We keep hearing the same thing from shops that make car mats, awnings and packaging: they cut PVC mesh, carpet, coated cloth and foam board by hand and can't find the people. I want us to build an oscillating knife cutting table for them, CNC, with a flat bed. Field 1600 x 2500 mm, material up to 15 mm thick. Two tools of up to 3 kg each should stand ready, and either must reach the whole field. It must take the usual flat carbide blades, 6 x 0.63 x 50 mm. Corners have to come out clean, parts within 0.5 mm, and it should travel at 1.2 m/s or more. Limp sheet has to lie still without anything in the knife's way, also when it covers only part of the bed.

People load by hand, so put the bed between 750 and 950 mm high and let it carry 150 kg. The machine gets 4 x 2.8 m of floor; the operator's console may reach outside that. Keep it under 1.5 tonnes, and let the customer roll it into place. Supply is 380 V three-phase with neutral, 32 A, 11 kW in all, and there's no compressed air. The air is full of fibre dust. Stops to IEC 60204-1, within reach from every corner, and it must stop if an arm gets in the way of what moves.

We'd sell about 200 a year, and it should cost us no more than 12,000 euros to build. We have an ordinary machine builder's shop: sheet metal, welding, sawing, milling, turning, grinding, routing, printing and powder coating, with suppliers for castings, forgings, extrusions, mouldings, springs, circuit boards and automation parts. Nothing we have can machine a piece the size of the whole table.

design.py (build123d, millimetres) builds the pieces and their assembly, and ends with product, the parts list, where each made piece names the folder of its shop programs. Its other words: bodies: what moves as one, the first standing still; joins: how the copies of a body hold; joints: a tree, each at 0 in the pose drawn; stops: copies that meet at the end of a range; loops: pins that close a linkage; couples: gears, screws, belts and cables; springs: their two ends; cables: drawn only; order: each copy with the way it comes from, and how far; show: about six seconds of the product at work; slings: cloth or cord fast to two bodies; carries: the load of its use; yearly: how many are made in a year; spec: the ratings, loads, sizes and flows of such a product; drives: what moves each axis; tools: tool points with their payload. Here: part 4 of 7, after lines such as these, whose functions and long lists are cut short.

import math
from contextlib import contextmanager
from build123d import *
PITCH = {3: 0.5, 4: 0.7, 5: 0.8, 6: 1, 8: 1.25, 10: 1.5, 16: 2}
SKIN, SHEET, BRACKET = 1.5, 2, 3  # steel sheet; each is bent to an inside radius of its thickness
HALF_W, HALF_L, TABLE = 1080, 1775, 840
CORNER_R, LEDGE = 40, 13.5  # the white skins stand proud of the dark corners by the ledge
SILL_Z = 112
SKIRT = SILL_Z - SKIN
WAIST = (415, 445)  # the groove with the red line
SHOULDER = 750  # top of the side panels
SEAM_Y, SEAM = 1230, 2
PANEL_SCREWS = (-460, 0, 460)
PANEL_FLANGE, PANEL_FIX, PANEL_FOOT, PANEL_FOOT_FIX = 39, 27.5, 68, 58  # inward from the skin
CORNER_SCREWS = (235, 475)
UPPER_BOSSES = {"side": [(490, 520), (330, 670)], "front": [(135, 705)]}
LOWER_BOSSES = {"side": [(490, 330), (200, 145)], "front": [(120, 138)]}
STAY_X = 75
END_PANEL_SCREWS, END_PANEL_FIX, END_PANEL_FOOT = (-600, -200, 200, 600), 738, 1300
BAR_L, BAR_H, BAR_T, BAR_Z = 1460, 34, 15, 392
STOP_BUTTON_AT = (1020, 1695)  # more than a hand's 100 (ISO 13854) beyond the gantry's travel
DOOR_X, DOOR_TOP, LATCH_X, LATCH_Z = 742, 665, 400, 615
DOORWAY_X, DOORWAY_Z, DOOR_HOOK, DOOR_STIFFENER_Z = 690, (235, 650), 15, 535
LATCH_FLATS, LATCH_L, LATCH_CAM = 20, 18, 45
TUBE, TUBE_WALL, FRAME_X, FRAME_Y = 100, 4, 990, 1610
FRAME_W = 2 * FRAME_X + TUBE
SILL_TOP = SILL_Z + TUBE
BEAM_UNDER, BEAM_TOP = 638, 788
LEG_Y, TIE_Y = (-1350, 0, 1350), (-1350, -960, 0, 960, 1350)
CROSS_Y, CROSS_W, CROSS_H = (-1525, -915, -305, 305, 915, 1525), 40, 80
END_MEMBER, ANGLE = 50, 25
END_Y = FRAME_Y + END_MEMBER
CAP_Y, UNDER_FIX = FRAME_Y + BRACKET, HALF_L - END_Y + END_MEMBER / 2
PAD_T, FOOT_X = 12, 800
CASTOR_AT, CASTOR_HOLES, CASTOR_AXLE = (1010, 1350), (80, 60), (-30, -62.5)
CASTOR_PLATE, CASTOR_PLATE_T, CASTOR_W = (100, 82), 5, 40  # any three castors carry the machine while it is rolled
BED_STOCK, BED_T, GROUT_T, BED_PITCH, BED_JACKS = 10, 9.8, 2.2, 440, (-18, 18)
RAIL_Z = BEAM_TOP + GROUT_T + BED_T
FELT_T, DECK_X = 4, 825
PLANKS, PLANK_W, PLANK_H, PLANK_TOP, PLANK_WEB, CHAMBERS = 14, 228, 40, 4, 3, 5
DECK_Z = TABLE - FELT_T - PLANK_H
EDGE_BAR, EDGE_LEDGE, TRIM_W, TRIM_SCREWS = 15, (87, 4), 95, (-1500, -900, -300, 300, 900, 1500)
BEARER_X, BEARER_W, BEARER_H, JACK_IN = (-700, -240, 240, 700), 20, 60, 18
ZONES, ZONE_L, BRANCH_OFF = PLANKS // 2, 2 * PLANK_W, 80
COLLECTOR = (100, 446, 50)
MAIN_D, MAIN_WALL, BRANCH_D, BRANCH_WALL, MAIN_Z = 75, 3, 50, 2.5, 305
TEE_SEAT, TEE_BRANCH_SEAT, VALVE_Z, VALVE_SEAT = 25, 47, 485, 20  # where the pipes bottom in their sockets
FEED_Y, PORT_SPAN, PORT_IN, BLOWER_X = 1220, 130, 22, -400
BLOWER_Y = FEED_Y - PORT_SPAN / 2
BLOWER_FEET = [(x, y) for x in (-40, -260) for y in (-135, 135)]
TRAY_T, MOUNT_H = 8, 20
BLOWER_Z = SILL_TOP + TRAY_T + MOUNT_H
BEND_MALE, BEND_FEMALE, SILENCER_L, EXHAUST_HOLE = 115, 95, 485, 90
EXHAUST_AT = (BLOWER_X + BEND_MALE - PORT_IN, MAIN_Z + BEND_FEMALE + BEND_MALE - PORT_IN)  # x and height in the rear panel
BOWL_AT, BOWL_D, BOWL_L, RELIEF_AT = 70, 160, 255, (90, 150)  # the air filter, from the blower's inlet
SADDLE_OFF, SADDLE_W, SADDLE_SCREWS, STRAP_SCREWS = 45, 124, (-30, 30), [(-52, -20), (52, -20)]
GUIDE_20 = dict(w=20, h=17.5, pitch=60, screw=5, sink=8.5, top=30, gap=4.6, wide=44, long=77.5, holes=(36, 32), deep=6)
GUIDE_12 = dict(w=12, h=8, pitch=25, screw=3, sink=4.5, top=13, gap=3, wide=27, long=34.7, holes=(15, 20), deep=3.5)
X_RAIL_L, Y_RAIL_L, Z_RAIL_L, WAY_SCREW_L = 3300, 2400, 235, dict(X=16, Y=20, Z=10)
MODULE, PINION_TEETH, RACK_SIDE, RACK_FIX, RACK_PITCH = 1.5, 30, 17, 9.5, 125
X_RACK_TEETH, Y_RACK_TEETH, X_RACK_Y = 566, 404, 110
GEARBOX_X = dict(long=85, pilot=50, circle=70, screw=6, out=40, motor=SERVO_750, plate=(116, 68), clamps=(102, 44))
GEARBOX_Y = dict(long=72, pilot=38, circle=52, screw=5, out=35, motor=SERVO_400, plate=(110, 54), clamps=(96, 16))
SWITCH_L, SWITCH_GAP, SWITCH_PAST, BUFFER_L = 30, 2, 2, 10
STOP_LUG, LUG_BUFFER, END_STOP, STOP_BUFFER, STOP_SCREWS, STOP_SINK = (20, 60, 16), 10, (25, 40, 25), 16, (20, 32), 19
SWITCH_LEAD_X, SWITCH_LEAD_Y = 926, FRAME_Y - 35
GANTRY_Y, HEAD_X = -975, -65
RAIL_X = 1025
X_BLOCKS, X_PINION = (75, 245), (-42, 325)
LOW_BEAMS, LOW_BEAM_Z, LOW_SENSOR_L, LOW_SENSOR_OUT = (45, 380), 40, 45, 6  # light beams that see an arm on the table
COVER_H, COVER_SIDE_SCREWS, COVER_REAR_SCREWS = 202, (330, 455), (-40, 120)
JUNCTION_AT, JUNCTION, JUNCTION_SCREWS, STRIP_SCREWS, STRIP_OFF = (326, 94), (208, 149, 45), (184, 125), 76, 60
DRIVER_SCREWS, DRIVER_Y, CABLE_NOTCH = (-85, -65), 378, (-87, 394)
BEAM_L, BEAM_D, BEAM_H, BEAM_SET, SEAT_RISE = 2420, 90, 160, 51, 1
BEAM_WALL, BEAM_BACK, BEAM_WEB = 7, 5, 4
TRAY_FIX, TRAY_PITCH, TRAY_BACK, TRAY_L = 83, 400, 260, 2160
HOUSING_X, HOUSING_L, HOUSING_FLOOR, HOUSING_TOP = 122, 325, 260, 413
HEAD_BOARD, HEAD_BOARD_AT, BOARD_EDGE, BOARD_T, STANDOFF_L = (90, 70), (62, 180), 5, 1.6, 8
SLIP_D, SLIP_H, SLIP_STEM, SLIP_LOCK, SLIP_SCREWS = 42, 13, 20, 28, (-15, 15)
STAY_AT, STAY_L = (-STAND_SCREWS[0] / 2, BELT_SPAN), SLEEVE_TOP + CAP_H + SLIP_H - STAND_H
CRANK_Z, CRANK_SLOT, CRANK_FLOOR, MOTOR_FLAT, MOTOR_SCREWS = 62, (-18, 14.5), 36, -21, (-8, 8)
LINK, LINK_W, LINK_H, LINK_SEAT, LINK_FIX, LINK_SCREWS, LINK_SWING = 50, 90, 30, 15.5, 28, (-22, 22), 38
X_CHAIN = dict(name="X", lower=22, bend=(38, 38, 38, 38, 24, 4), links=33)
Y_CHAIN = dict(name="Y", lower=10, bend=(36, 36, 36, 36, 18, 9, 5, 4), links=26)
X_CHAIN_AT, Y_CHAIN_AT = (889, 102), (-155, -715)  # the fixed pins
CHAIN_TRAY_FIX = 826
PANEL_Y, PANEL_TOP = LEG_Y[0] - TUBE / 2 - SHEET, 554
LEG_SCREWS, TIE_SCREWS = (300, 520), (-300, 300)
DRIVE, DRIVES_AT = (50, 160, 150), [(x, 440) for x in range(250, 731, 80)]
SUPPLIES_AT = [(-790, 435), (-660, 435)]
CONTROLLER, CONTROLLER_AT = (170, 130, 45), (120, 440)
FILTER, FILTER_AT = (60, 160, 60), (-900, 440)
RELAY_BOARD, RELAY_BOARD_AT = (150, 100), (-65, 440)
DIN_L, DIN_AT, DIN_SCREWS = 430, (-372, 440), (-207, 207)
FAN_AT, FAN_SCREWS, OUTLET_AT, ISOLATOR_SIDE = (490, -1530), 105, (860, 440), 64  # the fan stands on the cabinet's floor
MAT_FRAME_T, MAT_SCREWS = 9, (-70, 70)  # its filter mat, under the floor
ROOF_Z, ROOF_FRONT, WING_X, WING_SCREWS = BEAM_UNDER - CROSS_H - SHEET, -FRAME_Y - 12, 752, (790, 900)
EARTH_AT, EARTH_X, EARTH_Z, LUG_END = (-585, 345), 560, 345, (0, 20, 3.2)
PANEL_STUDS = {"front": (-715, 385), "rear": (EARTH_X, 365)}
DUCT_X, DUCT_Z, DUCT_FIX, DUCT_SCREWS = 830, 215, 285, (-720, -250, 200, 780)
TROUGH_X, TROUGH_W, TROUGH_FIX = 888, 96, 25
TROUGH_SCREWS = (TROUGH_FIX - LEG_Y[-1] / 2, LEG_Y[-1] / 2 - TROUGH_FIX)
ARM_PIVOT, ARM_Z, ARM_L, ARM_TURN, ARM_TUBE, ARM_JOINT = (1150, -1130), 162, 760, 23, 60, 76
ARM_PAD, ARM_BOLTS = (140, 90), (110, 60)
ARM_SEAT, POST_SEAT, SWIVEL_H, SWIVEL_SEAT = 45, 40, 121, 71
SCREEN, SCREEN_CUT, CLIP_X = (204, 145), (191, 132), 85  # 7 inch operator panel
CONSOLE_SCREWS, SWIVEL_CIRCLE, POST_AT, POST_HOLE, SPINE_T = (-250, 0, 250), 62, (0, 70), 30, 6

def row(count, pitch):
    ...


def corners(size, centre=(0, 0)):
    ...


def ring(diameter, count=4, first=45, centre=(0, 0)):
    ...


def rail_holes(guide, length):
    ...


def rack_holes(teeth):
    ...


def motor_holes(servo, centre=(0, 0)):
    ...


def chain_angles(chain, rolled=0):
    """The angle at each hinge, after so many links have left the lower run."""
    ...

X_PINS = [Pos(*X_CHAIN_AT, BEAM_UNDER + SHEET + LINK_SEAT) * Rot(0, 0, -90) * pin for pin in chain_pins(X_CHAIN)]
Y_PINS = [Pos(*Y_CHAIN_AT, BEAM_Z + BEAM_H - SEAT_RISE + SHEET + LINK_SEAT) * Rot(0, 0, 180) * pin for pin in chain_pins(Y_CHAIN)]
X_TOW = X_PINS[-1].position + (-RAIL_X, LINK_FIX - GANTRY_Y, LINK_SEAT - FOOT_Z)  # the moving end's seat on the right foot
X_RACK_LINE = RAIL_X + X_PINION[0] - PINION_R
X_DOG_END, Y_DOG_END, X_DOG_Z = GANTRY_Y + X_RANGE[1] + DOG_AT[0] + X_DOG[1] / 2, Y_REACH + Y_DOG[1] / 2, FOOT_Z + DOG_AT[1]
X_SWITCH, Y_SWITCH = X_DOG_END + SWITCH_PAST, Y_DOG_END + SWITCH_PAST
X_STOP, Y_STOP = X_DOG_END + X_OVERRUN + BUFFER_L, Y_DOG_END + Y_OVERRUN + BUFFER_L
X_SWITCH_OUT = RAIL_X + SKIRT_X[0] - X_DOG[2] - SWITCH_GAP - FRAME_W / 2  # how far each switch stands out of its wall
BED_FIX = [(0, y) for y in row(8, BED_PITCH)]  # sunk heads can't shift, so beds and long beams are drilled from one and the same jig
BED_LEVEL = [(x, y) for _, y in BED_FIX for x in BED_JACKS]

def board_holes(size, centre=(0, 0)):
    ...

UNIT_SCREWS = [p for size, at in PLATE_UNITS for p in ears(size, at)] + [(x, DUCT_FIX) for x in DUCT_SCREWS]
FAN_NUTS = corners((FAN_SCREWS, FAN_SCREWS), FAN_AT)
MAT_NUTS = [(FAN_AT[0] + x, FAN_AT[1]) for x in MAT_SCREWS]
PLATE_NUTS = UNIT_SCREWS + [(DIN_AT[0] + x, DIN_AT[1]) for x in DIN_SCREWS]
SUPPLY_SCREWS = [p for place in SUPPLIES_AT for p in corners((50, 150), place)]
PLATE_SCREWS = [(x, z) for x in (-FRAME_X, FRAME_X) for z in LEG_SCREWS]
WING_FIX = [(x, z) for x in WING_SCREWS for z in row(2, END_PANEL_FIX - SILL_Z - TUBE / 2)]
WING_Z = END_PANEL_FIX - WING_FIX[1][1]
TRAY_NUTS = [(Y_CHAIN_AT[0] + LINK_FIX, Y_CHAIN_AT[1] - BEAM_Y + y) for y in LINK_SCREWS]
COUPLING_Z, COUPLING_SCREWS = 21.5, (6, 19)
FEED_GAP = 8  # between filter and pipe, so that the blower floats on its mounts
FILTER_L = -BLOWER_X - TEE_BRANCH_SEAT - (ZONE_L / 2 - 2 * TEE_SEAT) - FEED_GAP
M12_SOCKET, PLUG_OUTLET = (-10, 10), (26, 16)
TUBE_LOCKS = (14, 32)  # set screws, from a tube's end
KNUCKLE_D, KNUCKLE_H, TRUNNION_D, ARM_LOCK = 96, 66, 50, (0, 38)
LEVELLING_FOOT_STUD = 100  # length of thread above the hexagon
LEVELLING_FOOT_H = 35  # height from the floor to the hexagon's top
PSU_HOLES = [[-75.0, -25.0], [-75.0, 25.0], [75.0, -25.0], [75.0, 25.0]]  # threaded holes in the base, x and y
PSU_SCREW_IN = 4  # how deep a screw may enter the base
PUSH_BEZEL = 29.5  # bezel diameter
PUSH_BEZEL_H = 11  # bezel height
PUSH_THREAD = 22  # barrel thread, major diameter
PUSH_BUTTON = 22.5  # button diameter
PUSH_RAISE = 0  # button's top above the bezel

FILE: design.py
PUSH_TRAVEL = 4  # button travel
PUSH_PANEL = 2  # panel thickness for which the nut is drawn
PUSH_BLOCKS = [-10]  # x of each contact block's middle
PUSH_BLOCK_L = 40  # contact block length, along y
PUSH_DEPTH = 52  # depth behind the panel's front


def make_push_barrel():
    with BuildPart() as barrel:
        with Locations((0, 0, PUSH_BEZEL_H / 2)):
            Cylinder(PUSH_BEZEL / 2, PUSH_BEZEL_H)
        chamfer(barrel.edges().sort_by(Axis.Z)[-1], 2.2)
        with Locations((0, 0, -9)):
            Cylinder(PUSH_THREAD / 2, 18)
        with Locations((0, 0, 1)):
            Cylinder(PUSH_BUTTON / 2 + 0.15, 20, align=(Align.CENTER, Align.CENTER, Align.MIN), mode=Mode.SUBTRACT)
        with Locations((0, PUSH_THREAD / 2, -0.8)):
            Box(3, 2.4, 1.6)  # key for the notch in the panel
    return barrel.part


def make_push_button():
    with BuildPart() as button:
        with Locations((0, 0, 1.2 + PUSH_TRAVEL)):
            Cylinder(PUSH_BUTTON / 2, PUSH_BEZEL_H + PUSH_RAISE - 1.2 - PUSH_TRAVEL, align=(Align.CENTER, Align.CENTER, Align.MIN))
        fillet(button.edges().sort_by(Axis.Z)[-1], 0.8)
    return button.part


def make_push_nut():
    with BuildPart() as nut:
        with BuildSketch(Plane.XY.offset(-PUSH_PANEL)):
            Circle(14)
            with PolarLocations(14, 12):
                Circle(1, mode=Mode.SUBTRACT)  # grips for the ring spanner
            Circle(PUSH_THREAD / 2 + 0.05, mode=Mode.SUBTRACT)
        extrude(amount=-5)
    return nut.part


def make_push_blocks():
    with BuildPart() as blocks:
        with BuildSketch(Plane.XY.offset(-14)):
            RectangleRounded(30, PUSH_BLOCK_L, 2)  # collar that clips on the barrel
        extrude(amount=-10)
        with Locations((0, 0, -14)):
            Cylinder(PUSH_THREAD / 2 + 0.05, 8, mode=Mode.SUBTRACT)
        with Locations(*[(x, 0, -12 - PUSH_DEPTH / 2) for x in PUSH_BLOCKS]):
            Box(9.6, PUSH_BLOCK_L - 2, PUSH_DEPTH - 24)
        with Locations(*[(x, s * (PUSH_BLOCK_L / 2 - 6), -PUSH_DEPTH) for x in PUSH_BLOCKS for s in (-1, 1)]):
            Cylinder(3.3, 8, mode=Mode.SUBTRACT)  # terminal screws
        with Locations(*[(x, s * (PUSH_BLOCK_L / 2 - 6), -PUSH_DEPTH + 3) for x in PUSH_BLOCKS for s in (-1, 1)]):
            Cylinder(2.8, 2.4)
            Box(6, 0.8, 1.2, align=(Align.CENTER, Align.CENTER, Align.MAX), mode=Mode.SUBTRACT)
    return blocks.part


# ================================================================ parts list
WHITE, DARK, RED, BLACK, GREY = "#e8e8e6 paint", "#4a4b4e paint", "#b81f2d paint", "#18181a paint", "#d2d3d0 paint"
ALLOY, ZINC, STEEL, PLASTIC, PIPE_GREY = "aluminium", "zinc steel", "steel", "black plastic", "#70757a plastic"
MILD, DC01, GALVANISED, CHROME_MOLY, STAINLESS = "mild steel S235", "steel DC01", "galvanised steel DX51D", "alloy steel 42CrMo4", "stainless steel 304"
AL_6061, AL_6063, AL_7075 = "aluminium 6061-T6", "aluminium 6063-T6", "aluminium 7075-T6"
PIECES = {}


def made(material, finish, *names):
    for name in names:
        PIECES[name] = {"folder": name.lower().replace(" ", "_"), "material": material, "finish": finish}


def both(*names):
    return [f"{hand} {name}" for name in names for hand in ("Left", "Right")]


def bought(name, sold_as, finish, material, grams, *threads, **more):
    PIECES[name] = {"bought": sold_as, "finish": finish, "material": material, "grams": grams, **more}
    if threads:
        PIECES[name]["threads"] = [thread for some in threads for thread in some]


def thread(male, d, axis, span, centres, pitch):
    place = lambda u, v, w: {"X": [w, u, v], "Y": [u, w, v], "Z": [u, v, w]}[axis]
    return [{"male": male, "d": d, "pitch": pitch or PITCH[d], "from": place(*c, span[0]), "to": place(*c, span[1])} for c in centres]


def tapped(d, axis, span, centres=((0, 0),), pitch=None):
    return thread(False, d, axis, span, centres, pitch)


def threaded(d, span, pitch=None):
    return thread(True, d, "Z", span, [(0, 0)], pitch)


made(MILD, DARK, "Long beam", "Sill", "Leg", "Tie", "Cross member", "End member", "Side rail", "Cap bearer", "Castor pad", "Foot pad", "Arm pad", "Stop lug", "Blower tray")
PIECES["Foot pad"]["threads"] = tapped(16, "Z", (0, PAD_T))
made(MILD, STEEL, *both("rail bed"))
made(MILD, ZINC, "Stop dog", "Carriage dog", "X gearbox plate", "Y gearbox plate")
made(MILD, BLACK, "Sensor stalk")
made(MILD, WHITE, "Cap tab", "Console spine")
made(DC01, WHITE, "Upper side panel", "Lower side panel", "Console side panel", *both("upper corner", "lower corner", "ledge"), "Cap top", "Cap apron")
made(DC01, WHITE, "End box", "End box lid", "Console face", "Console floor", "Console side", "Console back", "Screen hood", "Hood cheek")
made(DC01, DARK, *both("corner cover", "motor cover"), "Corner stay", "Front panel", "Rear panel", "Junction box", "Junction lid")
made(DC01, DARK, "Housing side", "Housing chain side", "Housing front", "Housing back", "Housing lid", "Chain shelf")
made(DC01, DARK, "Cabinet door", "Door rail", "Cabinet floor", "Cabinet roof", "Cabinet side", "Filter hatch")
made(DC01, RED, "Side strip", *both("red cover"))
made(DC01, BLACK, "Way end plate", *both("way frame"), "Beam end plate", "Carriage cheek", "Pinion guard", "Y chain tray", "Torque arm")
made(GALVANISED, ZINC, "Pipe saddle", "Pipe strap", "Cabinet wing", "Electrical plate", "Wiring duct", "Cable trough", "X chain tray", "Chain driver")
made("acrylic", "#b81f2d plastic", "Front bar")
made("acrylic", "white plastic", "Slot backing")
made("felt", "#8b8b88 felt", "Felt mat")
made("PVC", PIPE_GREY, "Main pipe", "Short pipe", "Lower branch", "Upper branch")
made(AL_6063, ALLOY, "Deck plank", "Edge bar", "Deck bearer", "Collector", "Beam", "Knife sleeve")
made(AL_6063, WHITE, "Edge trim")
made(MILD, GREY, "Console arm", "Console post")
made(AL_6061, DARK, *both("foot plate"), "Foot gusset", "Foot skirt")
made(AL_6061, ALLOY, "Block spacer", "Column", "End stop", "Carriage plate", "Top plate", "Z mount", "Z slide", "Socket block", "Motor stand")
made(AL_6061, ALLOY, "Inner spacer", "Knife cap", "Bearing plug")
made(AL_7075, ALLOY, "Knife body", "Connecting rod", "Piston", "Piston head")
made(STAINLESS, "stainless steel", "Z stop", "Thrust plate", "Bearing retainer", "Baffle")
made("acetal (POM)", PLASTIC, "Presser cap")
made("phosphor bronze", "bronze", "Guide plate")
made(CHROME_MOLY, STEEL, "Tool socket", "Guide tube", "Eccentric", "Blade holder")
made("spring steel", STEEL, "Presser spring")
made("FR4", "green plastic", "Relay board", "Head board")

for name, sold_as in {"Jack": "ROD M10x210", "Nut M6": "ISO4032 M6", "Nut M10": "ISO4032 M10", "Nut M16": "ISO4032 M16", "Dowel": "ISO2338 6x16", "Key pin": "ISO2338 4x12",
                      "Washer M5": "ISO7089 M5", "Washer M6": "ISO7089 M6", "Board standoff": "STANDOFF M3x8",
                      "Tail inner ring": "BEARING 624", "Tail outer ring": "BEARING 624", "Switch nut": "ISO4035 M8x1", "Clinch nut": "CLINCH M4"}.items():
    PIECES[name] = {"bought": sold_as}

for axis, guide, size, length, rating, per_mm, grams in (("X", GUIDE_20, "20", X_RAIL_L, 17.8, 2.21, 300), ("Y", GUIDE_20, "20", Y_RAIL_L, 17.8, 2.21, 300),
                                                         ("Z", GUIDE_12, "miniature 12", Z_RAIL_L, 2.84, 0.65, 34)):
    sold_as = f"profile rail and carriage {size}, standard, {length} long, {rating} kN"
    bought(f"{axis} rail", sold_as, STEEL, "steel", round(per_mm * length))
    bought(f"{axis} block", sold_as, STEEL, "steel", grams, tapped(guide["screw"], "Z", (guide["top"], guide["top"] - guide["deep"]), corners(guide["holes"])))

for axis, sold_as, finish, grams in (("X", "AC servo motor 80 mm, 220 V 750 W, 2.39 N m, peak 7.2, 3000 rpm, 17 bit encoder", BLACK, (1700, 650, 250)),
                                     ("Y", "AC servo motor 60 mm, 220 V 400 W, 1.27 N m, peak 3.8, 3000 rpm, 17 bit encoder", BLACK, (850, 330, 150)),
                                     ("Z", "AC servo motor 40 mm, 220 V 100 W, 0.32 N m, peak 0.95, 3000 rpm, 24 V brake, 17 bit encoder", ALLOY, (280, 110, 260)),
                                     ("C", "AC servo motor 40 mm, 220 V 100 W, 0.32 N m, peak 0.95, 3000 rpm, 17 bit encoder", ALLOY, (320, 110, 70))):
    for part, colour, mass in zip(("stator", "rotor", "encoder"), (finish, STEEL, PLASTIC), grams):
        bought(f"{axis} {part}", sold_as, colour, "steel", mass)

for axis, box, grams in (("X", GEARBOX_X, (1400, 450, 250)), ("Y", GEARBOX_Y, (560, 230, 110))):
    sold_as = f"planetary gearbox {box['motor']['side']} mm, 5:1, 8 arcmin"
    bought(f"{axis} gearbox", sold_as, ALLOY, "steel", grams[0], tapped(box["screw"], "Z", (0, 12), ring(box["circle"])),
           tapped(box["motor"]["screw"], "Z", (box["long"], box["long"] - 14), motor_holes(box["motor"])))
    bought(f"{axis} gearbox output", sold_as, STEEL, "steel", grams[1])
    bought(f"{axis} gearbox input", sold_as, STEEL, "steel", grams[2])
    sold_as = f"drag chain {LINK_H} x {LINK_W}, pitch {LINK}, radius 75, {(X_CHAIN if axis == 'X' else Y_CHAIN)['links']} links with end brackets"
    for part in ("link", "fixed end", "moving end"):
        bought(f"{axis} chain {part}", sold_as, PLASTIC, "PA6-GF30", 38)

bought("Grout", "steel-filled epoxy resin for chocking, poured", "grey plastic", "epoxy resin", 1150)
bought("X rack", "rack module 1.5, 17 x 17 x 2667, hardened and ground", STEEL, "steel C45", 5400)
bought("Y rack", "rack module 1.5, 17 x 17 x 1904, hardened and ground", STEEL, "steel C45", 3830)
bought("Pinion", "spur gear module 1.5, 30 teeth, bore 16 with keyway, hardened and ground", STEEL, "steel C45", 280, tapped(5, "X", (18, 10.3), [(0, 25)]))
bought("Ball screw", "ball screw and nut 12 x 5, 239 long, end machined", STEEL, "steel", 190, threaded(10, (12, 21), 1))
bought("Ball nut", "ball screw and nut 12 x 5, 239 long, end machined", STEEL, "steel", 137)
bought("Screw lock nut", "bearing lock nut M10 x 1", "blackened steel", "steel", 10, tapped(10, "Z", (0, 8), pitch=1))
bought("Socket lock nut", "bearing lock nut M50 x 1.5, slim", STEEL, "steel", 50, tapped(50, "Z", (0, 8), pitch=1.5))
bought("Coupling", "servo coupling 20 x 25, bores 8 and 8, 2 N m", ALLOY, "aluminium", 17, tapped(4, "X", (-10, -4), [(0, z) for z in COUPLING_SCREWS]))
bought("Socket pulley", "timing pulley HTD 3M, 64 teeth, for 9 mm belt, bore 50", "blackened steel", "aluminium", 35, tapped(3, "X", (30, 25), [(0, 8)]))
bought("Motor pulley", "timing pulley HTD 3M, 16 teeth, for 9 mm belt, bore 8", ALLOY, "aluminium", 7, tapped(3, "X", (8, 4), [(0, 17.5)]))
bought("Belt", "timing belt HTD 240-3M-9", "black rubber", "rubber", 5, flexible=True)
for part, grams in (("inner", 20), ("outer", 31)):
    bought(f"Socket {part} ring", "thin section bearing 50 x 65 x 7, radial, clearance C3, 6.1 kN", STEEL, "steel", grams)
    bought(f"Thrust {part} ring", "angular contact bearing 71900, 10 x 22 x 6, 25 degrees, 2.9 kN, ground for a preloaded back-to-back pair", STEEL, "steel", 4.5)
for part, grams in (("inner", 1.3), ("outer", 2.5)):
    bought(f"Big end {part} ring", "ball bearing 688, 8 x 16 x 5, shielded, clearance C3, 1.25 kN", STEEL, "steel", grams)
bought("Wave spring", "wave spring washer for a 65 mm bearing seat, 4.5 high when free, 150 N at 3", STEEL, "spring steel", 1.8)
bought("Rod bush", "sintered bronze bush 3 x 6 x 5", "bronze", "sintered bronze", 0.7)
bought("Guide bush", "sintered bronze bush 10 x 13 x 10", "bronze", "sintered bronze", 3.6)  # its bore is E7 as sold, and closes to H7 as it is pressed in
bought("Wrist pin", "needle roller 3 x 15.8, DIN 5402", STEEL, "bearing steel 100Cr6", 0.9)
bought("Cross pin", "needle roller 2 x 9.8, DIN 5402", STEEL, "bearing steel 100Cr6", 0.24)
KNIFE_MOTOR = "brushless outrunner motor 2205, 24 V 80 W, 18000 rpm, long 4 mm shaft"
bought("Knife stator", KNIFE_MOTOR, BLACK, "aluminium", 17, tapped(3, "Z", (0, 3.5), [(0, y) for y in MOTOR_SCREWS]))
bought("Knife rotor", KNIFE_MOTOR, STEEL, "steel", 14)
bought("Knife fan", "axial fan 35 x 35 x 10, 24 V 1.5 W, 12 m3/h", PLASTIC, "PBT", 9)
SLIP_RING = "flat slip ring 42 x 13, 6 circuits, 48 V 10 A, 1000 rpm"
bought("Slip ring rotor", SLIP_RING, PLASTIC, "PBT", 20)
bought("Slip ring case", SLIP_RING, ALLOY, "aluminium", 30, tapped(3, "Z", (SLIP_H, SLIP_H - 6), [(x, 0) for x in SLIP_SCREWS]))
bought("Arm stay", "hexagon standoff M5 x 170, male and female", ZINC, "steel", 73, threaded(5, (0, -10)), tapped(5, "Z", (STAY_L, STAY_L - 12)))
bought("Blade", "carbide oscillating blade 6 x 0.63 x 50, 35 degree point, both flanks sharp up to 20 mm above the tip", STEEL, "tungsten carbide", 2.3)
bought("Air fitting", "push-in fitting M5 for 6 mm tube", "#2a62c4 plastic", "brass", 4, threaded(5, (0, -5)))
bought("Buffer", "rubber buffer 14 x 10 with stud M4", "black rubber", "rubber", 4, threaded(4, (0, -8)))
bought("Proximity switch", "inductive proximity switch M8 x 1, 24 V, NPN, 4 mm", "chrome", "brass", 12, threaded(8, (-1, -SWITCH_L), 1))
bought("Origin sensor", "inductive sensor 8 x 8, side sensing, 24 V, NPN", PLASTIC, "PBT", 6)
bought("Light barrier", "through-beam safety light barrier, 24 V, 5 m", PLASTIC, "PBT", 40, tapped(4, "Z", (0, 9), [(0, y) for y in row(2, 20)]))
bought("Low barrier", "through-beam safety light barrier M12 x 1, 24 V, 5 m", "chrome", "brass", 25, threaded(12, (-1, -LOW_SENSOR_L), 1))
bought("Barrier nut", "sensor lock nut M12 x 1", "chrome", "brass", 4, tapped(12, "Z", (0, 4), pitch=1))

for name, grams in (("Front way bellows", 680), ("Rear way bellows", 680), ("Left beam bellows", 740), ("Right beam bellows", 740)):
    bought(name, f"pleated {name.lower()}, coated cloth, with guide frames for a size 20 rail", "black", "fabric", grams)

CASTOR = "heavy-duty swivel castor 75 mm, 40 wide, with plate, 500 kg"
bought("Castor fork", CASTOR, ZINC, "steel", 840)
bought("Castor wheel", CASTOR, "#a3282a plastic", "PA6", 315)
bought("Levelling foot", "levelling foot M16 x 100, base 80, 800 kg", ZINC, "zinc steel", 215.7, threaded(16, (0, LEVELLING_FOOT_STUD)))
bought("Foot base", "levelling foot M16 x 100, base 80, 800 kg", PLASTIC, "pa6", 29.9)
bought("Weld boss", "weld stud 8 x 12, tapped M4", STEEL, "mild steel S235", 4, tapped(4, "Z", (12, 2)))
bought("Lid standoff", "hexagon standoff M4 x 45, tapped at both ends", ZINC, "steel", 11, tapped(4, "Z", (0, 10)), tapped(4, "Z", (45, 35)))
bought("Box plug", "rubber grommet for a 22 mm hole", "black rubber", "rubber", 3)
bought("Arm grommet", "rubber sleeve grommet for a 25 mm hole, 46 long", "black rubber", "rubber", 16)
bought("Console grommet", "rubber grommet for a 30 mm hole, 8 mm panel", "black rubber", "rubber", 6)
bought("Sill grommet", "rubber grommet for a 25 mm hole", "black rubber", "rubber", 4)
for name, wall in (("Lead", SHEET), ("Frame", TUBE_WALL), ("Beam", BEAM_BACK)):
    bought(f"{name} grommet", f"rubber grommet for a 10 mm hole, {wall} mm panel", "black rubber", "rubber", 1)
bought("Slot grommet", "oblong rubber grommet for a 12 x 32 slot", "black rubber", "rubber", 2)
bought("Cover grommet", "rubber grommet strip for 2 mm sheet, 390 long", "black rubber", "rubber", 6)
bought("Edge guard", "clip-on edge protector for 2 mm sheet, 160 long", PLASTIC, "PVC", 10)
bought("Knife socket", "panel socket M12 M-coded, 6 poles, 8 A, front mounting M16 x 1.5", "chrome", "brass", 14, threaded(16, (0, M12_SOCKET[0]), 1.5),
       tapped(12, "Z", (M12_SOCKET[1], M12_SOCKET[1] - 8), pitch=1))
bought("Knife socket nut", "lock nut M16 x 1.5", "chrome", "brass", 3, tapped(16, "Z", (0, 3), pitch=1.5))
bought("Knife plug", "moulded angled cable plug M12 M-coded, 6 poles, 8 A", PLASTIC, "PA6", 14, threaded(12, (0, -7), 1))
bought("Mains gland", "cable gland M25 x 1.5", PLASTIC, "PA6", 18, threaded(25, (0, -8), 1.5))
bought("Gland nut", "gland lock nut M25 x 1.5", PLASTIC, "PA6", 3, tapped(25, "Z", (0, 5), pitch=1.5))

bought("Reducing tee", "PVC tee 75 x 50, solvent weld", PIPE_GREY, "PVC", 380)
bought("Equal tee", "PVC tee 75, solvent weld", PIPE_GREY, "PVC", 400)
bought("Pipe plug", "PVC plug 75, solvent weld", PIPE_GREY, "PVC", 90)
bought("Pipe coupling", "flexible pipe coupling 75, EPDM, with two hose clips", "black rubber", "EPDM rubber", 190, flexible=True)
bought("Riser seal", "EPDM rubber grommet for a 50 mm pipe in a 58 mm hole", "black rubber", "EPDM rubber", 7, flexible=True)
bought("Collector plug", "tube plug 100 x 50", PLASTIC, "ABS", 18)
ZONE_VALVE = "motorised true-union butterfly valve PVC 50, 24 V 5 W, worm actuator with two-point control"
bought("Valve body", ZONE_VALVE, PIPE_GREY, "PVC", 650)
bought("Valve disc", ZONE_VALVE, "stainless steel", "stainless steel", 40)
bought("Blower", "side channel blower 380 V 7.5 kW, 530 m3/h, 32 kPa", "#8d9296 paint", "aluminium", 86000,
       tapped(MAIN_D, "X", (0, -25), [(y, MAIN_Z - BLOWER_Z) for y in row(2, PORT_SPAN)], 2.309))
PORT_THREAD = threaded(MAIN_D, (0, -PORT_IN), 2.309)
bought("Air filter", "T-style vacuum filter G2 1/2, with clipped lid", BLACK, "steel", 4500, PORT_THREAD,
       tapped(33, "Z", (BOWL_AT + RELIEF_AT[0], BOWL_AT + RELIEF_AT[0] - 14), [(RELIEF_AT[1], 0)], 2.309))
bought("Exhaust bend", "union bend G2 1/2, male and female, galvanised", ZINC, "cast iron", 2400, PORT_THREAD,
       tapped(MAIN_D, "X", (BEND_FEMALE, BEND_FEMALE - 25), [(0, BEND_MALE - PORT_IN)], 2.309))
bought("Exhaust grommet", "silicone grommet for a 75 mm pipe in a 90 mm hole, 200 C", "black rubber", "silicone", 18)
bought("Relief valve", "vacuum relief valve G1, 30 kPa", ALLOY, "aluminium", 300, threaded(33, (0, -14), 2.309))
bought("Silencer", "exhaust silencer G2 1/2, with tail pipe", BLACK, "steel", 2900, PORT_THREAD)
bought("Rubber mount", "rubber buffer 40 x 20, stud and thread M8", "black rubber", "rubber", 62, threaded(8, (0, -10)), tapped(8, "Z", (MOUNT_H, MOUNT_H - 10)))

bought("Large servo drive", "AC servo drive 220 V 750 W, 5 A, peak 15 A, safe torque off", PLASTIC, "ABS", 1100)
bought("Small servo drive", "AC servo drive 220 V 400 W, 2.8 A, peak 9 A, safe torque off", PLASTIC, "ABS", 950)
bought("Power supply", "enclosed power supply 24 V 350 W, 14.6 A, 215 x 115 x 30", ALLOY, "aluminium", 760, tapped(4, "Z", (0, PSU_SCREW_IN), PSU_HOLES))
bought("Supply cover", "enclosed power supply 24 V 350 W, 14.6 A, 215 x 115 x 30", "clear", "pc", 2.6)
bought("Motion controller", "motion controller for 8 axes with Ethernet and two 0-10 V outputs, 24 V 15 W", PLASTIC, "ABS", 600)
bought("Mains filter", "three-phase mains filter 380 V 30 A", ZINC, "steel", 1000)
bought("Head terminals", "plug-in terminal block, 18 poles, 250 V 16 A", "green plastic", "PA6", 70)
bought("Knife driver", "brushless motor speed controller 24 V 12 A, current limit, enable and 0-10 V inputs, fault output", PLASTIC, "ABS", 40)
bought("DIN rail", "DIN rail TS 35 x 7.5, 430 long", ZINC, "steel", 160)
DIN_UNITS = {"Breaker": ("circuit breaker 4 poles, 380 V, D32", [-160], 480), "Drive breaker": ("circuit breaker 2 poles, 220 V, C16", [-104], 240),
             "Supply breaker": ("circuit breaker 1 pole, 220 V, C6", [-75], 120),
             "Drive contactor": ("contactor 3 poles, 380 V 25 A, with mirror contact, coil 24 V", [-41, 6], 370),
             "Blower starter": ("motor starter 380 V 7.5 kW with overload relay, coil 24 V", [53], 560),
             "Safety relay": ("safety relay 24 V, 2 channels, 2 instant and 2 delayed contacts", [89], 230),
             "Terminal row": ("rail terminals, 16 poles, three tiers, 380 V 32 A", [150], 300)}
for name, (sold_as, _, grams) in DIN_UNITS.items():
    bought(name, sold_as + ", clips on a DIN rail", "#c9cac6 plastic", "PA6", grams)
bought("Fan", "axial fan 120 x 120 x 25, 24 V 3 W", PLASTIC, "PBT", 150)
bought("Fan filter", "screw-on dust filter for a 120 mm fan", PLASTIC, "ABS", 60)
DOOR_LATCH = "quarter-turn cabinet latch 22 mm for a square key, cam 45"
bought("Door latch", DOOR_LATCH, "chrome", "zinc", 45, threaded(22, (0, -LATCH_L), 1.5))
bought("Door latch nut", DOOR_LATCH, ZINC, "steel", 8, tapped(22, "Z", (0, 5), pitch=1.5))
bought("Door latch cam", DOOR_LATCH, ZINC, "steel", 27)
bought("Terminal strip", "terminal strip, 8 poles, 250 V 10 A", PLASTIC, "PA6", 40, tapped(4, "Z", (0, 10), [(x, 0) for x in row(2, STRIP_SCREWS)]))
BARREL = threaded(22, (0, -16), 1.5)
CORNER_STOP = "dome emergency stop button 22 mm, 82 mm head, 2 NC"
bought("Corner stop", CORNER_STOP, "white plastic", "PA6", 60, BARREL)
bought("Corner stop head", CORNER_STOP, "#d8242c plastic", "PC", 20)
CONSOLE_STOP = "emergency stop button 22 mm, 40 mm head, twist release, 2 NC"
bought("Console stop", CONSOLE_STOP, PLASTIC, "pa6", 14, threaded(22, (-13, -0.5), 1.5))
bought("Console stop head", CONSOLE_STOP, "#d8242c plastic", "pa6", 14)
bought("Console stop nut", CONSOLE_STOP, "grey plastic", "pa6", 4, tapped(22, "Z", (-8, -2), pitch=1.5))
bought("Console stop contacts", CONSOLE_STOP, "grey plastic", "pa6", 28)
bought("Stop ring", "yellow self-adhesive ring 52 for an emergency stop", "#e6c619 plastic", "PVC", 1)
START_BUTTON = "industrial push button 22 mm, momentary, flush, 1 NO"
bought("Start button", START_BUTTON, "chrome", "pa66", 12, threaded(22, (-1, -14), 1.5))
bought("Start button head", START_BUTTON, "#17603a plastic", "pc", 2.5)
bought("Start button nut", START_BUTTON, "grey plastic", "pa66", 3, tapped(22, "Z", (-2, -7), pitch=1.5))
bought("Start button contacts", START_BUTTON, "grey plastic", "pa66", 19)
bought("Isolator", "main isolator switch 4 poles, 380 V 40 A, 22 mm", "#c8202c plastic", "PA6", 60, BARREL)
bought("Isolator contacts", "main isolator switch 4 poles, 380 V 40 A, 22 mm", "grey plastic", "PA6", 190)
bought("Data socket", "RJ45 panel coupler for a 22 mm hole", PLASTIC, "PA6", 20, BARREL)
bought("Earth stud", "weld stud M6 x 16, ISO 13918 PT, steel 4.8, copper plated", "copper plated steel", MILD, 3, threaded(6, (2, 16)))
bought("Ring lug", "crimp ring terminal M6 for 6 mm2", "tin", "copper", 2)
bought("Button nut", "ring nut M22 x 1.5", PLASTIC, "PA6", 2, tapped(22, "Z", (0, 5), pitch=1.5))
bought("Touch panel", "7 inch touch operator panel, 24 V 6 W", "#4f8fd0 plastic", "ABS", 500, tapped(4, "Z", (-28, -18), [(x, 0) for x in (-CLIP_X, CLIP_X)]))
bought("Touch glass", "7 inch touch operator panel, 24 V 6 W", "#7f95a3 plastic", "glass", 50)
bought("Panel clip", "fixing clip for an operator panel", ZINC, "steel", 10)

bought("Wall joint", "support arm wall joint for 60 x 60 tube", GREY, "aluminium", 900, tapped(8, "Z", (ARM_PAD[1] / 2, KNUCKLE_H / 2), [ARM_LOCK]))
bought("Arm knuckle", "support arm wall joint for 60 x 60 tube", GREY, "aluminium", 1200, tapped(8, "Z", (ARM_JOINT / 2, ARM_TUBE / 2), [(0, -ARM_SEAT - s) for s in TUBE_LOCKS]))
bought("Elbow", "support arm elbow for 60 x 60 tube", GREY, "aluminium", 1200, tapped(8, "Y", (-ARM_JOINT / 2, -ARM_TUBE / 2), [(0, POST_SEAT + s) for s in TUBE_LOCKS]),
       tapped(8, "Z", (ARM_JOINT / 2, ARM_TUBE / 2), [(0, ARM_SEAT + s) for s in TUBE_LOCKS]))
bought("Elbow lid", "support arm elbow for 60 x 60 tube", "#55575a plastic", "ABS", 40)
bought("Swivel base", "support arm swivel coupling for 60 x 60 tube", GREY, "aluminium", 900,
       tapped(8, "Y", (-ARM_JOINT / 2, -ARM_TUBE / 2), [(0, -SWIVEL_SEAT - s) for s in TUBE_LOCKS]), tapped(8, "X", (-46, -28), [(0, -42)]))
bought("Swivel flange", "support arm swivel coupling for 60 x 60 tube", GREY, "aluminium", 370, tapped(6, "Z", (0, -14), ring(SWIVEL_CIRCLE)))
bought("Clamping lever", "clamping lever M8 x 20", PLASTIC, "zinc", 70, threaded(8, (21, 0)))


# ================================================================ layout, in the order of assembly
# Every screw and lock nut of the gantry, the head, the knives and the blower goes in with medium thread lock.
PLACES, BODIES, JOINS, ORDER = {}, {"frame": []}, [], []
JOINTS, COUPLES, LOOPS, STOPS, SLINGS, SPRINGS, DRIVES, TOOLS = [], [], [], [], [], [], [], []
FACING = {"+Z": Rot(0, 0, 0), "-Z": Rot(180, 0, 0), "+X": Rot(0, 90, 0), "-X": Rot(0, -90, 0), "+Y": Rot(-90, 0, 0), "-Y": Rot(90, 0, 0)}
STANDARDS = {"Screw": "ISO4762", "Button screw": "ISO7380", "White screw": "ISO7380", "Set screw": "ISO4026", "Sunk screw": "ISO10642"}
RIGHT, REAR, UP = Vector(1, 0, 0), Vector(0, 1, 0), Vector(0, 0, 1)
LEFT, FRONT, DOWN = -RIGHT, -REAR, -UP
SIDES = (-1, 1)
HAND, OUTWARD, ENDWARD = {-1: "Left", 1: "Right"}, {-1: "-X", 1: "+X"}, {-1: "-Y", 1: "+Y"}


def at(x=0, y=0, z=0, up="+Z", turn=0):
    """A place whose z axis faces `up`, turned about that axis."""
    return Pos(x, y, z) * FACING[up] * Rot(0, 0, turn)


def half_turn(side):
    return 0 if side > 0 else 180


def numbers(vector):
    return [round(v, 4) for v in vector]


def join(kind, some, others):
    JOINS.extend([a, b, kind] for a in some for b in others)


def join_pairs(kind, some, others):
    JOINS.extend([a, b, kind] for a, b in zip(some, others))


class Bench:
    """Places copies on one body, in one frame, and notes the steps in which they go together."""

    def __init__(self, body, frame, steps):
        self.body, self.frame, self.steps = body, frame, steps

    def on(self, body):
        return Bench(body, self.frame, self.steps)

    def moved(self, place):
        return Bench(self.body, self.frame * place, self.steps)

    def point(self, *xyz):
        return numbers((self.frame * Pos(*xyz)).position)

    def way(self, vector):
        return numbers((self.frame * Pos(vector)).position - self.frame.position)

    def run(self, *points):
        return [(self.body, self.point(*point)) for point in points]

    def lay(self, name, places=(Location(),)):
        known = PLACES.setdefault(name, [])
        copies = [f"{name}-{len(known) + k + 1}" for k in range(len(places))]
        known += [self.frame * place for place in places]
        BODIES.setdefault(self.body, []).extend(copies)
        return copies

    def step(self, copies, *moves):
        self.steps.append({"put": copies, "path": [self.way(move) for move in moves]} if moves else {"put": copies})
        return copies

    def put(self, name, places=(Location(),), *moves):
        return self.step(self.lay(name, places), *moves)

    def fit(self, name, places, travel, *before):
        """Copies whose last move is along their own z axis."""
        copies, ways = self.lay(name, places), [tuple(numbers(Plane(place).z_dir)) for place in places]
        for way in dict.fromkeys(ways):
            self.step([copy for copy, its in zip(copies, ways) if its == way], Vector(way) * travel, *before)
        return copies

    def screws(self, d, length, places, kind="Screw", *before):
        name = f"{kind} M{d}x{length}"
        PIECES[name] = {"bought": f"{STANDARDS[kind]} M{d}x{length}", **({"finish": WHITE} if kind == "White screw" else {})}
        return self.fit(name, places, length + 1, *before)

    def cover_screws(self, places, length=10):
        return self.screws(4, length, places, "Button screw")

    def clinched(self, name, nuts, *moves):
        """A sheet that gets its self-clinching nuts on the press first."""
        with self.group(f"clinched {name.lower()}", *moves) as aside:
            sheet = aside.put(name)
            join("press", aside.fit("Clinch nut", nuts, 3), sheet)
        return sheet

    def bearing(self, name, place, inner_body, *moves):
        outer, inner = self.lay(f"{name} outer ring", [place]), self.on(inner_body).lay(f"{name} inner ring", [place])
        self.step(outer + inner, *moves)
        return outer, inner

    def joint(self, name, kind, moves, axis, point=(0, 0, 0), **more):
        JOINTS.append({"name": name, "type": kind, "on": self.body, "moves": moves, "at": self.point(*point), "axis": self.way(axis), **more})
        return self.on(moves)

    @contextmanager
    def group(self, name, *moves):
        aside = Bench(self.body, self.frame, [])
        yield aside
        self.steps.append({"group": name, "steps": aside.steps})
        self.step(["@" + name], *moves)


def weld_frame(base):
    middle = SILL_Z + TUBE / 2
    sills = base.put("Sill", [at(s * FRAME_X, 0, middle, turn=half_turn(s)) for s in SIDES])
    ties = base.fit("Tie", [at(0, y, middle) for y in TIE_Y], 150)
    join("weld", ties, sills)
    join("weld", base.fit("Blower tray", [at(BLOWER_X, BLOWER_Y, SILL_TOP)], 50), ties[-2:])
    beams = []
    for s, sill in zip(SIDES, sills):
        legs = base.fit("Leg", [at(s * FRAME_X, y, SILL_TOP) for y in LEG_Y], 600)
        beam = base.fit("Long beam", [at(s * FRAME_X, 0, (BEAM_UNDER + BEAM_TOP) / 2, turn=half_turn(s))], 200)
        join("weld", base.fit("Stop lug", [at(s * FRAME_W / 2, end * X_STOP, X_DOG_Z, OUTWARD[s], half_turn(end)) for end in SIDES], 50), beam)
        join("weld", legs, [sill] + beam)
        for top, carriers in ((WAIST[0], legs), (SHOULDER, beam)):
            join("weld", base.put("Side rail", [at(s * FRAME_W / 2, 0, top - SKIN, "-Z", half_turn(s))], RIGHT * s * 100), carriers)
        join("weld", base.fit("Castor pad", [at(s * CASTOR_AT[0], end * CASTOR_AT[1], SILL_Z - PAD_T, turn=90) for end in SIDES], -50), [sill])
        join_pairs("weld", base.fit("Foot pad", [at(s * FOOT_X, y, SILL_Z - PAD_T) for y in LEG_Y], -50), [ties[TIE_Y.index(y)] for y in LEG_Y])
        beams += beam
    members = base.put("Cross member", [at(0, y, BEAM_UNDER - CROSS_H / 2) for y in CROSS_Y], RIGHT * 2200)
    join("weld", members, beams)
    join("weld", base.fit("Arm pad", [at(HALF_W - SKIN, ARM_PIVOT[1], ARM_Z, "+X", 90)], 100), sills[1:])
    for end in (base, base.moved(at(turn=180))):
        y = END_MEMBER / 2 - END_Y
        lower, upper = end.put("End member", [at(0, y, middle), at(0, y, END_PANEL_FIX)], FRONT * 100)
        join("weld", [lower], sills)
        join("weld", [upper], beams)
        join("weld", end.fit("Cap bearer", [at(0, y, (BEAM_TOP + TABLE - SHEET) / 2)], 100), [upper])
    fit_earth_stud(base.moved(FRAME_EARTH), ["End member-1"])
    join("weld", base.put("Cabinet roof", [at()], FRONT * 400), [members[0], "End member-2"])
    floor = base.moved(at(0, 0, SILL_Z)).clinched("Cabinet floor", [at(x, y, -SKIN, "-Z") for x, y in FAN_NUTS] + [at(x, y) for x, y in MAT_NUTS], DOWN * 50)
    join("weld", floor, ["End member-1", ties[0], *sills])
    for s, sill, beam in zip(SIDES, sills, beams):
        join("weld", base.put("Cabinet side", [at(s * (FRAME_W + SKIN) / 2, 0, 0)], RIGHT * s * 100), [sill, beam])


def fit_floor_gear(base):
    for k, (x, y) in enumerate(corners([2 * v for v in CASTOR_AT]), 1):
        castor, axle = base.moved(at(x, y, SILL_Z - PAD_T, turn=90)), (CASTOR_AXLE[0], 0, CASTOR_AXLE[1])
        wheel = castor.joint(f"castor {k}", "hinge", f"castor wheel {k}", REAR, axle)  # the fork swivels too
        castor.step(castor.lay("Castor fork") + wheel.lay("Castor wheel", [at(*axle, "+Y")]), DOWN * 50)
        for s in SIDES:
            castor.screws(8, 16, [at(u, s * CASTOR_HOLES[1] / 2, -CASTOR_PLATE_T, "-Z") for u in row(2, CASTOR_HOLES[0])], "Screw", REAR * s * 30, DOWN * 50)
    feet = [(s * FOOT_X, y) for s in SIDES for y in LEG_Y]
    for k, (x, y) in enumerate(feet, 1):
        with base.group(f"levelling foot {k}", DOWN * 50) as foot:
            foot.step([copy for name in ("Levelling foot", "Foot base") for copy in foot.lay(name, [at(x, y, LEVELLING_FOOT_H)])])
            foot.fit("Nut M16", [at(x, y, SILL_Z - PAD_T - 14.8)], 60)


def fit_rail(bench, axis, guide, length):
    bench.fit(f"{axis} rail", [at()], 60)
    bench.screws(guide["screw"], WAY_SCREW_L[axis], [at(x, 0, guide["h"] - guide["sink"]) for x in rail_holes(guide, length)])


def fit_rack(bench, axis, teeth):
    rack, = bench.fit(f"{axis} rack", [at()], 60)
    bench.screws(5, WAY_SCREW_L[axis], [at(x, -RACK_FIX, RACK_SIDE - 8) for x in rack_holes(teeth)])
    return rack, bench.frame


def fit_limit_switch(wall, out):
    """Screwed into a wall until its gap is right, and locked by a nut."""
    wall.fit("Proximity switch", [at(0, 0, out)], 40)
    wall.fit("Switch nut", [at()], 20)


def fit_ways(base):
    racks = {}
    for k, s in enumerate(SIDES, 1):
        seat = base.moved(at(s * FRAME_X, 0, BEAM_TOP))
        bed = seat.fit(f"{HAND[s]} rail bed", [at(0, 0, GROUT_T)], 100)
        seat.screws(6, 10, [at(x, y, 10) for x, y in BED_LEVEL], "Set screw")
        seat.screws(5, 20, [at(x, y, GROUT_T + BED_T) for x, y in BED_FIX], "Sunk screw")
        grout = seat.lay("Grout")
        seat.steps.append({"put": grout, "in_place": "poured"})
        join("glue", grout, bed + [f"Long beam-{k}"])
        fit_rail(base.moved(at(s * RAIL_X, 0, RAIL_Z, turn=90)), "X", GUIDE_20, X_RAIL_L)
        for y in X_BLOCKS[::-1]:
            base.on("gantry").put("X block", [at(s * RAIL_X, GANTRY_Y + y, RAIL_Z, turn=90)], FRONT * 1100)
        racks[s] = fit_rack(base.moved(at(s * X_RACK_LINE, X_RACK_Y, RAIL_Z, turn=-90 * s)), "X", X_RACK_TEETH)
        for end in SIDES:
            base.fit("Buffer", [at(s * (FRAME_W / 2 + LUG_BUFFER), end * X_STOP, X_DOG_Z, ENDWARD[-end])], 20)
            fit_limit_switch(base.moved(at(s * FRAME_W / 2, end * X_SWITCH, X_DOG_Z, OUTWARD[s])), X_SWITCH_OUT)
            base.fit("Frame grommet", [at(s * (FRAME_X - TUBE / 2), end * SWITCH_LEAD_Y, X_DOG_Z, OUTWARD[-s])], 20)
    return racks


BRANCH_Y = [y + BRANCH_OFF for y in row(ZONES, ZONE_L)]


def fit_vacuum(base):
    base.fit("Pipe saddle", [at(0, y, SILL_TOP) for y in TIE_Y[1:]], 200)
    base.cover_screws([at(x, y, SILL_TOP + BRACKET) for y in TIE_Y[1:] for x in SADDLE_SCREWS])
    with base.group("manifold", UP * 50, FRONT * 3300) as main:
        last = main.put("Pipe plug", [at(0, BRANCH_Y[0] - TEE_SEAT, MAIN_Z, "-Y")])
        tees = sorted(BRANCH_Y + [FEED_Y])
        for y, after in zip(tees, tees[1:] + [None]):
            tee = main.put(*(("Equal tee", [at(0, y, MAIN_Z, "-X")]) if y == FEED_Y else ("Reducing tee", [at(0, y, MAIN_Z)])), REAR * 60)
            onward = main.fit("Pipe plug" if after is None else "Main pipe" if after - y == ZONE_L else "Short pipe", [at(0, y + TEE_SEAT, MAIN_Z, "+Y")], 60)
            if y == FEED_Y:
                branch = feed = main.fit("Short pipe", [at(-TEE_BRANCH_SEAT, y, MAIN_Z, "-X")], 60)
            else:
                branch = main.fit("Lower branch", [at(0, y, MAIN_Z + TEE_BRANCH_SEAT)], 60)
            join("glue", tee, last + onward + branch)
            last = onward
    for y in TIE_Y[1:]:
        strap = base.moved(at(0, y - SADDLE_OFF, MAIN_Z))
        strap.fit("Pipe strap", [at()], 100, RIGHT * 200, FRONT * 100, UP * 500)
        strap.screws(4, 8, [at(x, -BRACKET, z, "-Y") for x, z in STRAP_SCREWS], "Button screw", UP * 100, RIGHT * 200, FRONT * 100, UP * 500)
    for k, y in enumerate(BRANCH_Y, 1):
        valve = base.moved(at(0, y, VALVE_Z))
        pair = valve.step(valve.lay("Valve body") + valve.on(f"valve disc {k}").lay("Valve disc"), UP * 450)
        valve.joint(f"zone {k}", "hinge", f"valve disc {k}", RIGHT, range=[0, 90], holds_by=pair)  # its actuator has 24 V all the time: it opens on a signal and shuts without
        join("glue", pair[:1], [f"Lower branch-{k}"] + valve.fit("Upper branch", [at(0, 0, VALVE_SEAT)], 400))
    sleeve = base.fit("Pipe coupling", [at(BLOWER_X + FILTER_L + FEED_GAP / 2, FEED_Y, MAIN_Z, "+X")], -50, UP * 650)
    pump, port = base.moved(at(BLOWER_X, BLOWER_Y, BLOWER_Z)), MAIN_Z - BLOWER_Z
    pump.fit("Rubber mount", [at(x, y, -MOUNT_H) for x, y in BLOWER_FEET], 650)
    with pump.group("blower", LEFT * 40, REAR * 12, UP * 650) as blower:
        blower.put("Blower")
        join("clamp", sleeve, blower.fit("Air filter", [at(0, PORT_SPAN / 2, port, "+X", 90)], 300) + feed)
        blower.fit("Relief valve", [at(BOWL_AT + RELIEF_AT[0], PORT_SPAN / 2 + RELIEF_AT[1], port, "+X")], 40)
        blower.fit("Exhaust bend", [at(0, -PORT_SPAN / 2, port, "+X", 180)], 300)
        blower.fit("Exhaust bend", [at(BEND_MALE - PORT_IN, -PORT_SPAN / 2, port + BEND_FEMALE, turn=90)], 300)
    pump.screws(8, 16, [at(x, y, 8) for x, y in BLOWER_FEET])
    base.fit("Silencer", [at(EXHAUST_AT[0], BLOWER_Y - PORT_SPAN / 2 + BEND_FEMALE, EXHAUST_AT[1], "+Y")], 550)


def fit_board(bench, name, size, carrier):
    """A board on standoffs that are pressed into a sheet, whose far face is z = 0."""
    join("press", bench.fit("Board standoff", [at(x, y) for x, y in board_holes(size)], -20), carrier)
    bench.fit(name, [at(0, 0, STANDOFF_L)], 160)
    bench.screws(3, 6, [at(x, y, STANDOFF_L + BOARD_T) for x, y in board_holes(size)], "Button screw")


FRAME_EARTH, DOOR_EARTH = at(-EARTH_X, -FRAME_Y, SILL_Z + TUBE / 2, "+Y", 180), at(EARTH_X, HALF_L - END_Y - SKIN, EARTH_Z, "+Y")
PANEL_EARTH = {name: at(x, HALF_L - END_Y, z, "+Y") for name, (x, z) in PANEL_STUDS.items()}
COVER_EARTH = {s: at(s * 30, 170, COVER_H - SHEET, "-Z", -90 * s) for s in SIDES}
TRAY_EARTH = {to: at(x, y, SHEET, turn=-90 * way) for to, x, y, way in (("base", 900, 116, 1), ("head", 150, 116, -1), (1, 980, 104, 1), (-1, -980, 104, -1))}
HOUSING_EARTH, LID_EARTH = [at(x, 305, HOUSING_FLOOR + SHEET, turn=180) for x in (68, -20)], at(-20, 160, HOUSING_TOP, "-Z", 180)


def fit_lug(bench, *before):
    bench.fit("Ring lug", [at()], 20, *before)
    bench.fit("Nut M6", [at(0, 0, 1)], 20, *before)


def fit_earth_stud(bench, carrier, *before):
    join("weld", bench.fit("Earth stud", [at()], 20, *before), carrier)
    fit_lug(bench.moved(at(0, 0, 1)), *before)

def fit_electrics(base):
    base.fit("Fan", [at(*FAN_AT, SILL_Z)], 150, FRONT * 300)  # blows filtered air in, and so keeps the dust out
    base.screws(4, 30, [at(x, y, SILL_Z + 25) for x, y in FAN_NUTS], "Screw", UP * 120, FRONT * 300)
    base.fit("Fan filter", [at(*FAN_AT, SKIRT, "-Z")], 30)
    base.cover_screws([at(x, y, SKIRT - MAT_FRAME_T, "-Z") for x, y in MAT_NUTS], 16)
    base.fit("Lead grommet", [at(s * SWITCH_LEAD_X, -SWITCH_LEAD_Y, ROOF_Z + SHEET) for s in SIDES], 300)
    with base.group("electrical plate", FRONT * 500) as panel:
        plate = panel.moved(at(0, PANEL_Y, 0)).clinched("Electrical plate", [at(x, SHEET, z, "+Y") for x, z in PLATE_NUTS])
        face = panel.moved(at(0, PANEL_Y, 0, "-Y"))
        fit_board(face.moved(at(*RELAY_BOARD_AT, -SHEET)), "Relay board", RELAY_BOARD, plate)
        for name, places in (("Small servo drive", DRIVES_AT[:5]), ("Large servo drive", DRIVES_AT[5:]),
                             ("Motion controller", [CONTROLLER_AT]), ("Mains filter", [FILTER_AT]), ("DIN rail", [DIN_AT])):
            face.fit(name, [at(*place) for place in places], 200)
        panel.put("Wiring duct", [at(0, PANEL_Y, DUCT_Z)], FRONT * 200)
        face.cover_screws([at(x, z, SHEET) for x, z in UNIT_SCREWS] + [at(DIN_AT[0] + x, DIN_AT[1], 1) for x in DIN_SCREWS], 8)
        face.screws(6, 12, [at(*EARTH_AT, -SHEET, "-Z")])
        fit_lug(face.moved(at(*EARTH_AT, turn=180)))
        for x, z in SUPPLIES_AT:
            face.step(face.lay("Power supply", [at(x, z, turn=-90)]) + face.lay("Supply cover", [at(x, z, turn=-90)]), UP * 200)
        face.screws(4, 5, [at(x, z, -SHEET, "-Z") for x, z in SUPPLY_SCREWS], "Button screw")
        for name, (_, places, _) in DIN_UNITS.items():
            join("snap", face.fit(name, [at(DIN_AT[0] + x, DIN_AT[1]) for x in places], 200), ["DIN rail-1"])
    base.cover_screws([at(x, PANEL_Y, z, "-Y") for x, z in PLATE_SCREWS] + [at(x, LEG_Y[0], SILL_TOP + SHEET) for x in TIE_SCREWS])
    for s in SIDES:
        base.put("Cabinet wing", [at(0, -END_Y - SHEET / 2, WING_Z, turn=half_turn(s))], FRONT * 50)
        base.cover_screws([at(s * x, -END_Y - SHEET, WING_Z + z, "-Y") for x, z in WING_FIX], 8)
        base.fit("Lead grommet", [at(s * STOP_BUTTON_AT[0], -END_Y - SHEET, WING_Z, "-Y")], 20)
    base.fit("Sill grommet", [at(FRAME_X - TUBE / 2, ARM_PIVOT[1], ARM_Z, "-X")], 20, DOWN * 200)
    base.fit("Arm grommet", [at(HALF_W - SKIN, ARM_PIVOT[1], ARM_Z, "+X")], 60)
    troughs = corners((2 * TROUGH_X, LEG_Y[-1]))
    base.put("Cable trough", [at(x, y, SILL_TOP) for x, y in troughs], REAR * 3100)
    base.cover_screws([at(x, y + v, SILL_TOP + SKIN) for x, y in troughs for v in TROUGH_SCREWS])


def fit_chain(bench, chain, pins, towed, flip):
    """A drag chain, link by link, from the bench's body to the towed one."""
    axis, world = chain["name"], Bench(bench.body, Location(), bench.steps)
    copies, link = world.lay(f"{axis} chain fixed end", pins[:1]), world
    for k, (pin, angle) in enumerate(zip(pins, chain_angles(chain)), 1):
        sag = 1 if k > 1 else 0  # degrees of play against the bend; the first link lies on the tray
        link = Bench(link.body, pin, bench.steps).joint(f"{axis} chain {k}", "hinge", f"{axis} link {k}", FRONT, range=[-angle - sag, LINK_SWING - angle], limp=True)
        copies += link.lay(f"{axis} chain link")
    copies += world.on(towed).lay(f"{axis} chain moving end", [pins[-1] * flip])
    LOOPS.append({"between": [towed, link.body], "at": link.point(LINK, 0, 0), "axis": link.way(FRONT)})
    bench.steps.extend({"put": [copy], "in_place": "threaded"} for copy in copies)  # it comes in one length, and is laid in its tray
    world.moved(pins[0]).cover_screws([at(-LINK_FIX, y, 4 - LINK_SEAT) for y in LINK_SCREWS])
    world.on(towed).moved(pins[-1] * flip).cover_screws([at(LINK_FIX, y, 4 - LINK_SEAT) for y in LINK_SCREWS], 8)


def fit_x_chain(base):
    base.moved(at(*X_CHAIN_AT, BEAM_UNDER)).clinched("X chain tray", [at(x, LINK_FIX, 0, "-Z") for x in LINK_SCREWS], UP * 250)
    base.cover_screws([at(CHAIN_TRAY_FIX, y, BEAM_UNDER + SHEET) for y in CROSS_Y[:4]])
    nuts = [at(x, DRIVER_Y, -SHEET, "-Z") for x in DRIVER_SCREWS] + [at(X_TOW.X + x, X_TOW.Y, X_TOW.Z + SHEET) for x in LINK_SCREWS]
    FEET[1].clinched("Chain driver", nuts, UP * 100)
    fit_chain(base, X_CHAIN, X_PINS, "gantry", at())


def fit_y_chain(top):
    with top.group("Y tray", REAR * 400) as aside:
        tray = aside.clinched("Y chain tray", [at(x, y, 0, "-Z") for x, y in TRAY_NUTS])
        for place in TRAY_EARTH.values():
            fit_earth_stud(aside.moved(place), tray)
    top.cover_screws([at(x, TRAY_FIX, SHEET) for x in row(6, TRAY_PITCH)])
    join("clamp", top.fit("Edge guard", [at(s * TRAY_L / 2, (BEAM_D + TRAY_BACK) / 2, SHEET / 2, OUTWARD[s]) for s in SIDES], 20), tray)
    fit_chain(top, Y_CHAIN, Y_PINS, "carriage", at(up="-Z"))


def fit_deck(base):
    jacks, under = [(x, y) for x in BEARER_X for y in CROSS_Y], DECK_Z - BEARER_H
    with base.group("deck", UP * 350) as deck:
        bearers = deck.put("Deck bearer", [at(x, 0, under) for x in BEARER_X])
        planks = [deck.fit("Deck plank", [at(0, y, DECK_Z)], 60)[0] for y in row(PLANKS, PLANK_W)]
        bars = [deck.put("Edge bar", [at(s * (DECK_X + EDGE_BAR / 2), 0, DECK_Z, turn=half_turn(s))], RIGHT * s * 50)[0] for s in SIDES]
        join("glue", planks, bearers + bars)
        for k, y in enumerate(row(ZONES, ZONE_L)):
            with deck.moved(at(0, y, DECK_Z - COLLECTOR[2] / 2)).group(f"collector {k + 1}", DOWN * 100) as duct:
                collector = duct.put("Collector")
                plugs = duct.fit("Collector plug", [at(0, end * COLLECTOR[1] / 2, 0, ENDWARD[end]) for end in SIDES], 20)
                duct.fit("Riser seal", [at(0, BRANCH_OFF, -COLLECTOR[2] / 2, "-Z")], 20)
            join("glue", collector, plugs + planks[2 * k:2 * k + 2])
        deck.fit("Jack", [at(x, y, under + JACK_IN) for x, y in jacks], -40)
        deck.fit("Nut M10", [at(x, y, BEAM_UNDER) for x, y in jacks], -120)
    for members, reached_from in ((CROSS_Y[:1], FRONT * 300), (CROSS_Y[1:-1], RIGHT * 1900), (CROSS_Y[-1:], REAR * 300)):
        base.fit("Nut M10", [at(x, y, BEAM_UNDER - CROSS_H, "-Z") for x in BEARER_X for y in members], 16, reached_from)
    join("glue", base.fit("Felt mat", [at(0, 0, TABLE - FELT_T)], 50), planks)  # taped along its rim only, so that it breathes and peels off
    base.fit("Edge trim", [at(s * DECK_X, 0, TABLE - FELT_T, turn=half_turn(s)) for s in SIDES], 50)
    base.screws(5, 12, [at(s * (DECK_X + EDGE_BAR / 2), y, TABLE) for s in SIDES for y in TRIM_SCREWS], "Button screw")


def fit_sides(base):
    along = [y + v for y in row(2, SEAM_Y) for v in PANEL_SCREWS]
    for s in SIDES:
        side = base.moved(at(s * HALF_W, 0, 0, turn=half_turn(-s)))
        for y in row(2, SEAM_Y):
            side.put("Console side panel" if s > 0 and y > 0 else "Lower side panel", [at(0, y, 0)], LEFT * 100)
        side.put("Side strip", [at()], LEFT * 100)
        side.cover_screws([at(PANEL_FIX, y, WAIST[0] + SKIN) for y in along] + [at(PANEL_FOOT_FIX, y, SKIRT, "-Z") for y in along], 8)
        side.put("Upper side panel", [at(0, y, 0) for y in row(2, SEAM_Y)], UP * 15, LEFT * 100)
        side.cover_screws([at(PANEL_FIX, y, SHOULDER) for y in along], 8)


def fit_corner(bench, s):
    """The corner on side s of an end, built about the body's corner."""
    def inside(bosses, depth):
        return [at(-s * depth, y, z, OUTWARD[-s]) for y, z in bosses["side"]] + [at(-s * x, depth, z, "+Y") for x, z in bosses["front"]]

    with bench.group(f"corner {len(PLACES.get('Weld boss', [])) // 6 + 1}", FRONT * 600) as corner:
        lower = corner.put(f"{HAND[s]} lower corner")
        join("weld", corner.put(f"{HAND[s]} ledge", [at()], UP * 350) + corner.fit("Weld boss", inside(LOWER_BOSSES, SKIN), 30), lower)
        cover = corner.put(f"{HAND[s]} corner cover", [at()], Vector(-s, 1, 0) * 200)
        join("weld", corner.put("Corner stay", [at(-s * STAY_X, 0, 0)], REAR * 50), cover)
        with corner.group(f"brow {len(PLACES['Weld boss']) // 6 + 1}", Vector(s, -1, 0) * 200) as brow:
            join("weld", brow.put(f"{HAND[s]} upper corner"), brow.fit("Weld boss", inside(UPPER_BOSSES, SKIN), 30))
        corner.cover_screws(inside(LOWER_BOSSES, LEDGE + SKIN) + inside(UPPER_BOSSES, LEDGE + SKIN))
    bench.cover_screws([at(-s * PANEL_FIX, y, SHOULDER) for y in CORNER_SCREWS] + [at(-s * STAY_X, UNDER_FIX, SKIRT, "-Z")], 8)


def fit_button(bench, name):
    bench.step(bench.lay(name) + bench.lay(f"{name} head"), UP * 60)
    bench.fit(f"{name} nut", [at()], -20)
    bench.fit(f"{name} contacts", [at()], -12)


def fit_door(end):
    """The cabinet's door hooks over the doorway's lower edge, and two latches hold its top. It has no joint here"""
    face = HALF_L - END_Y - 2 * SKIN
    with end.group("cabinet door", UP * (DOOR_HOOK + 1), FRONT * 200) as aside:
        door = aside.moved(at(0, face, 0))
        sheet = door.put("Cabinet door")
        rails = door.put("Door rail", [at(0, SKIN, z) for z in (DOORWAY_Z[0], DOOR_STIFFENER_Z)], REAR * 50)
        join("weld", rails, sheet)
        fit_earth_stud(aside.moved(DOOR_EARTH), sheet)
        join("glue", door.put("Front bar", [at(0, 0, BAR_Z)], FRONT * 50), sheet)  # by foam tape 1 thick, which lets the acrylic grow
        latches = [at(s * LATCH_X, 0, LATCH_Z, "-Y") for s in SIDES]
        door.fit("Door latch", latches, 30)
        door.fit("Door latch nut", [place * at(0, 0, -SKIN, "-Z") for place in latches], 30)
    end.moved(at(0, face, 0)).fit("Door latch cam", latches, -30)
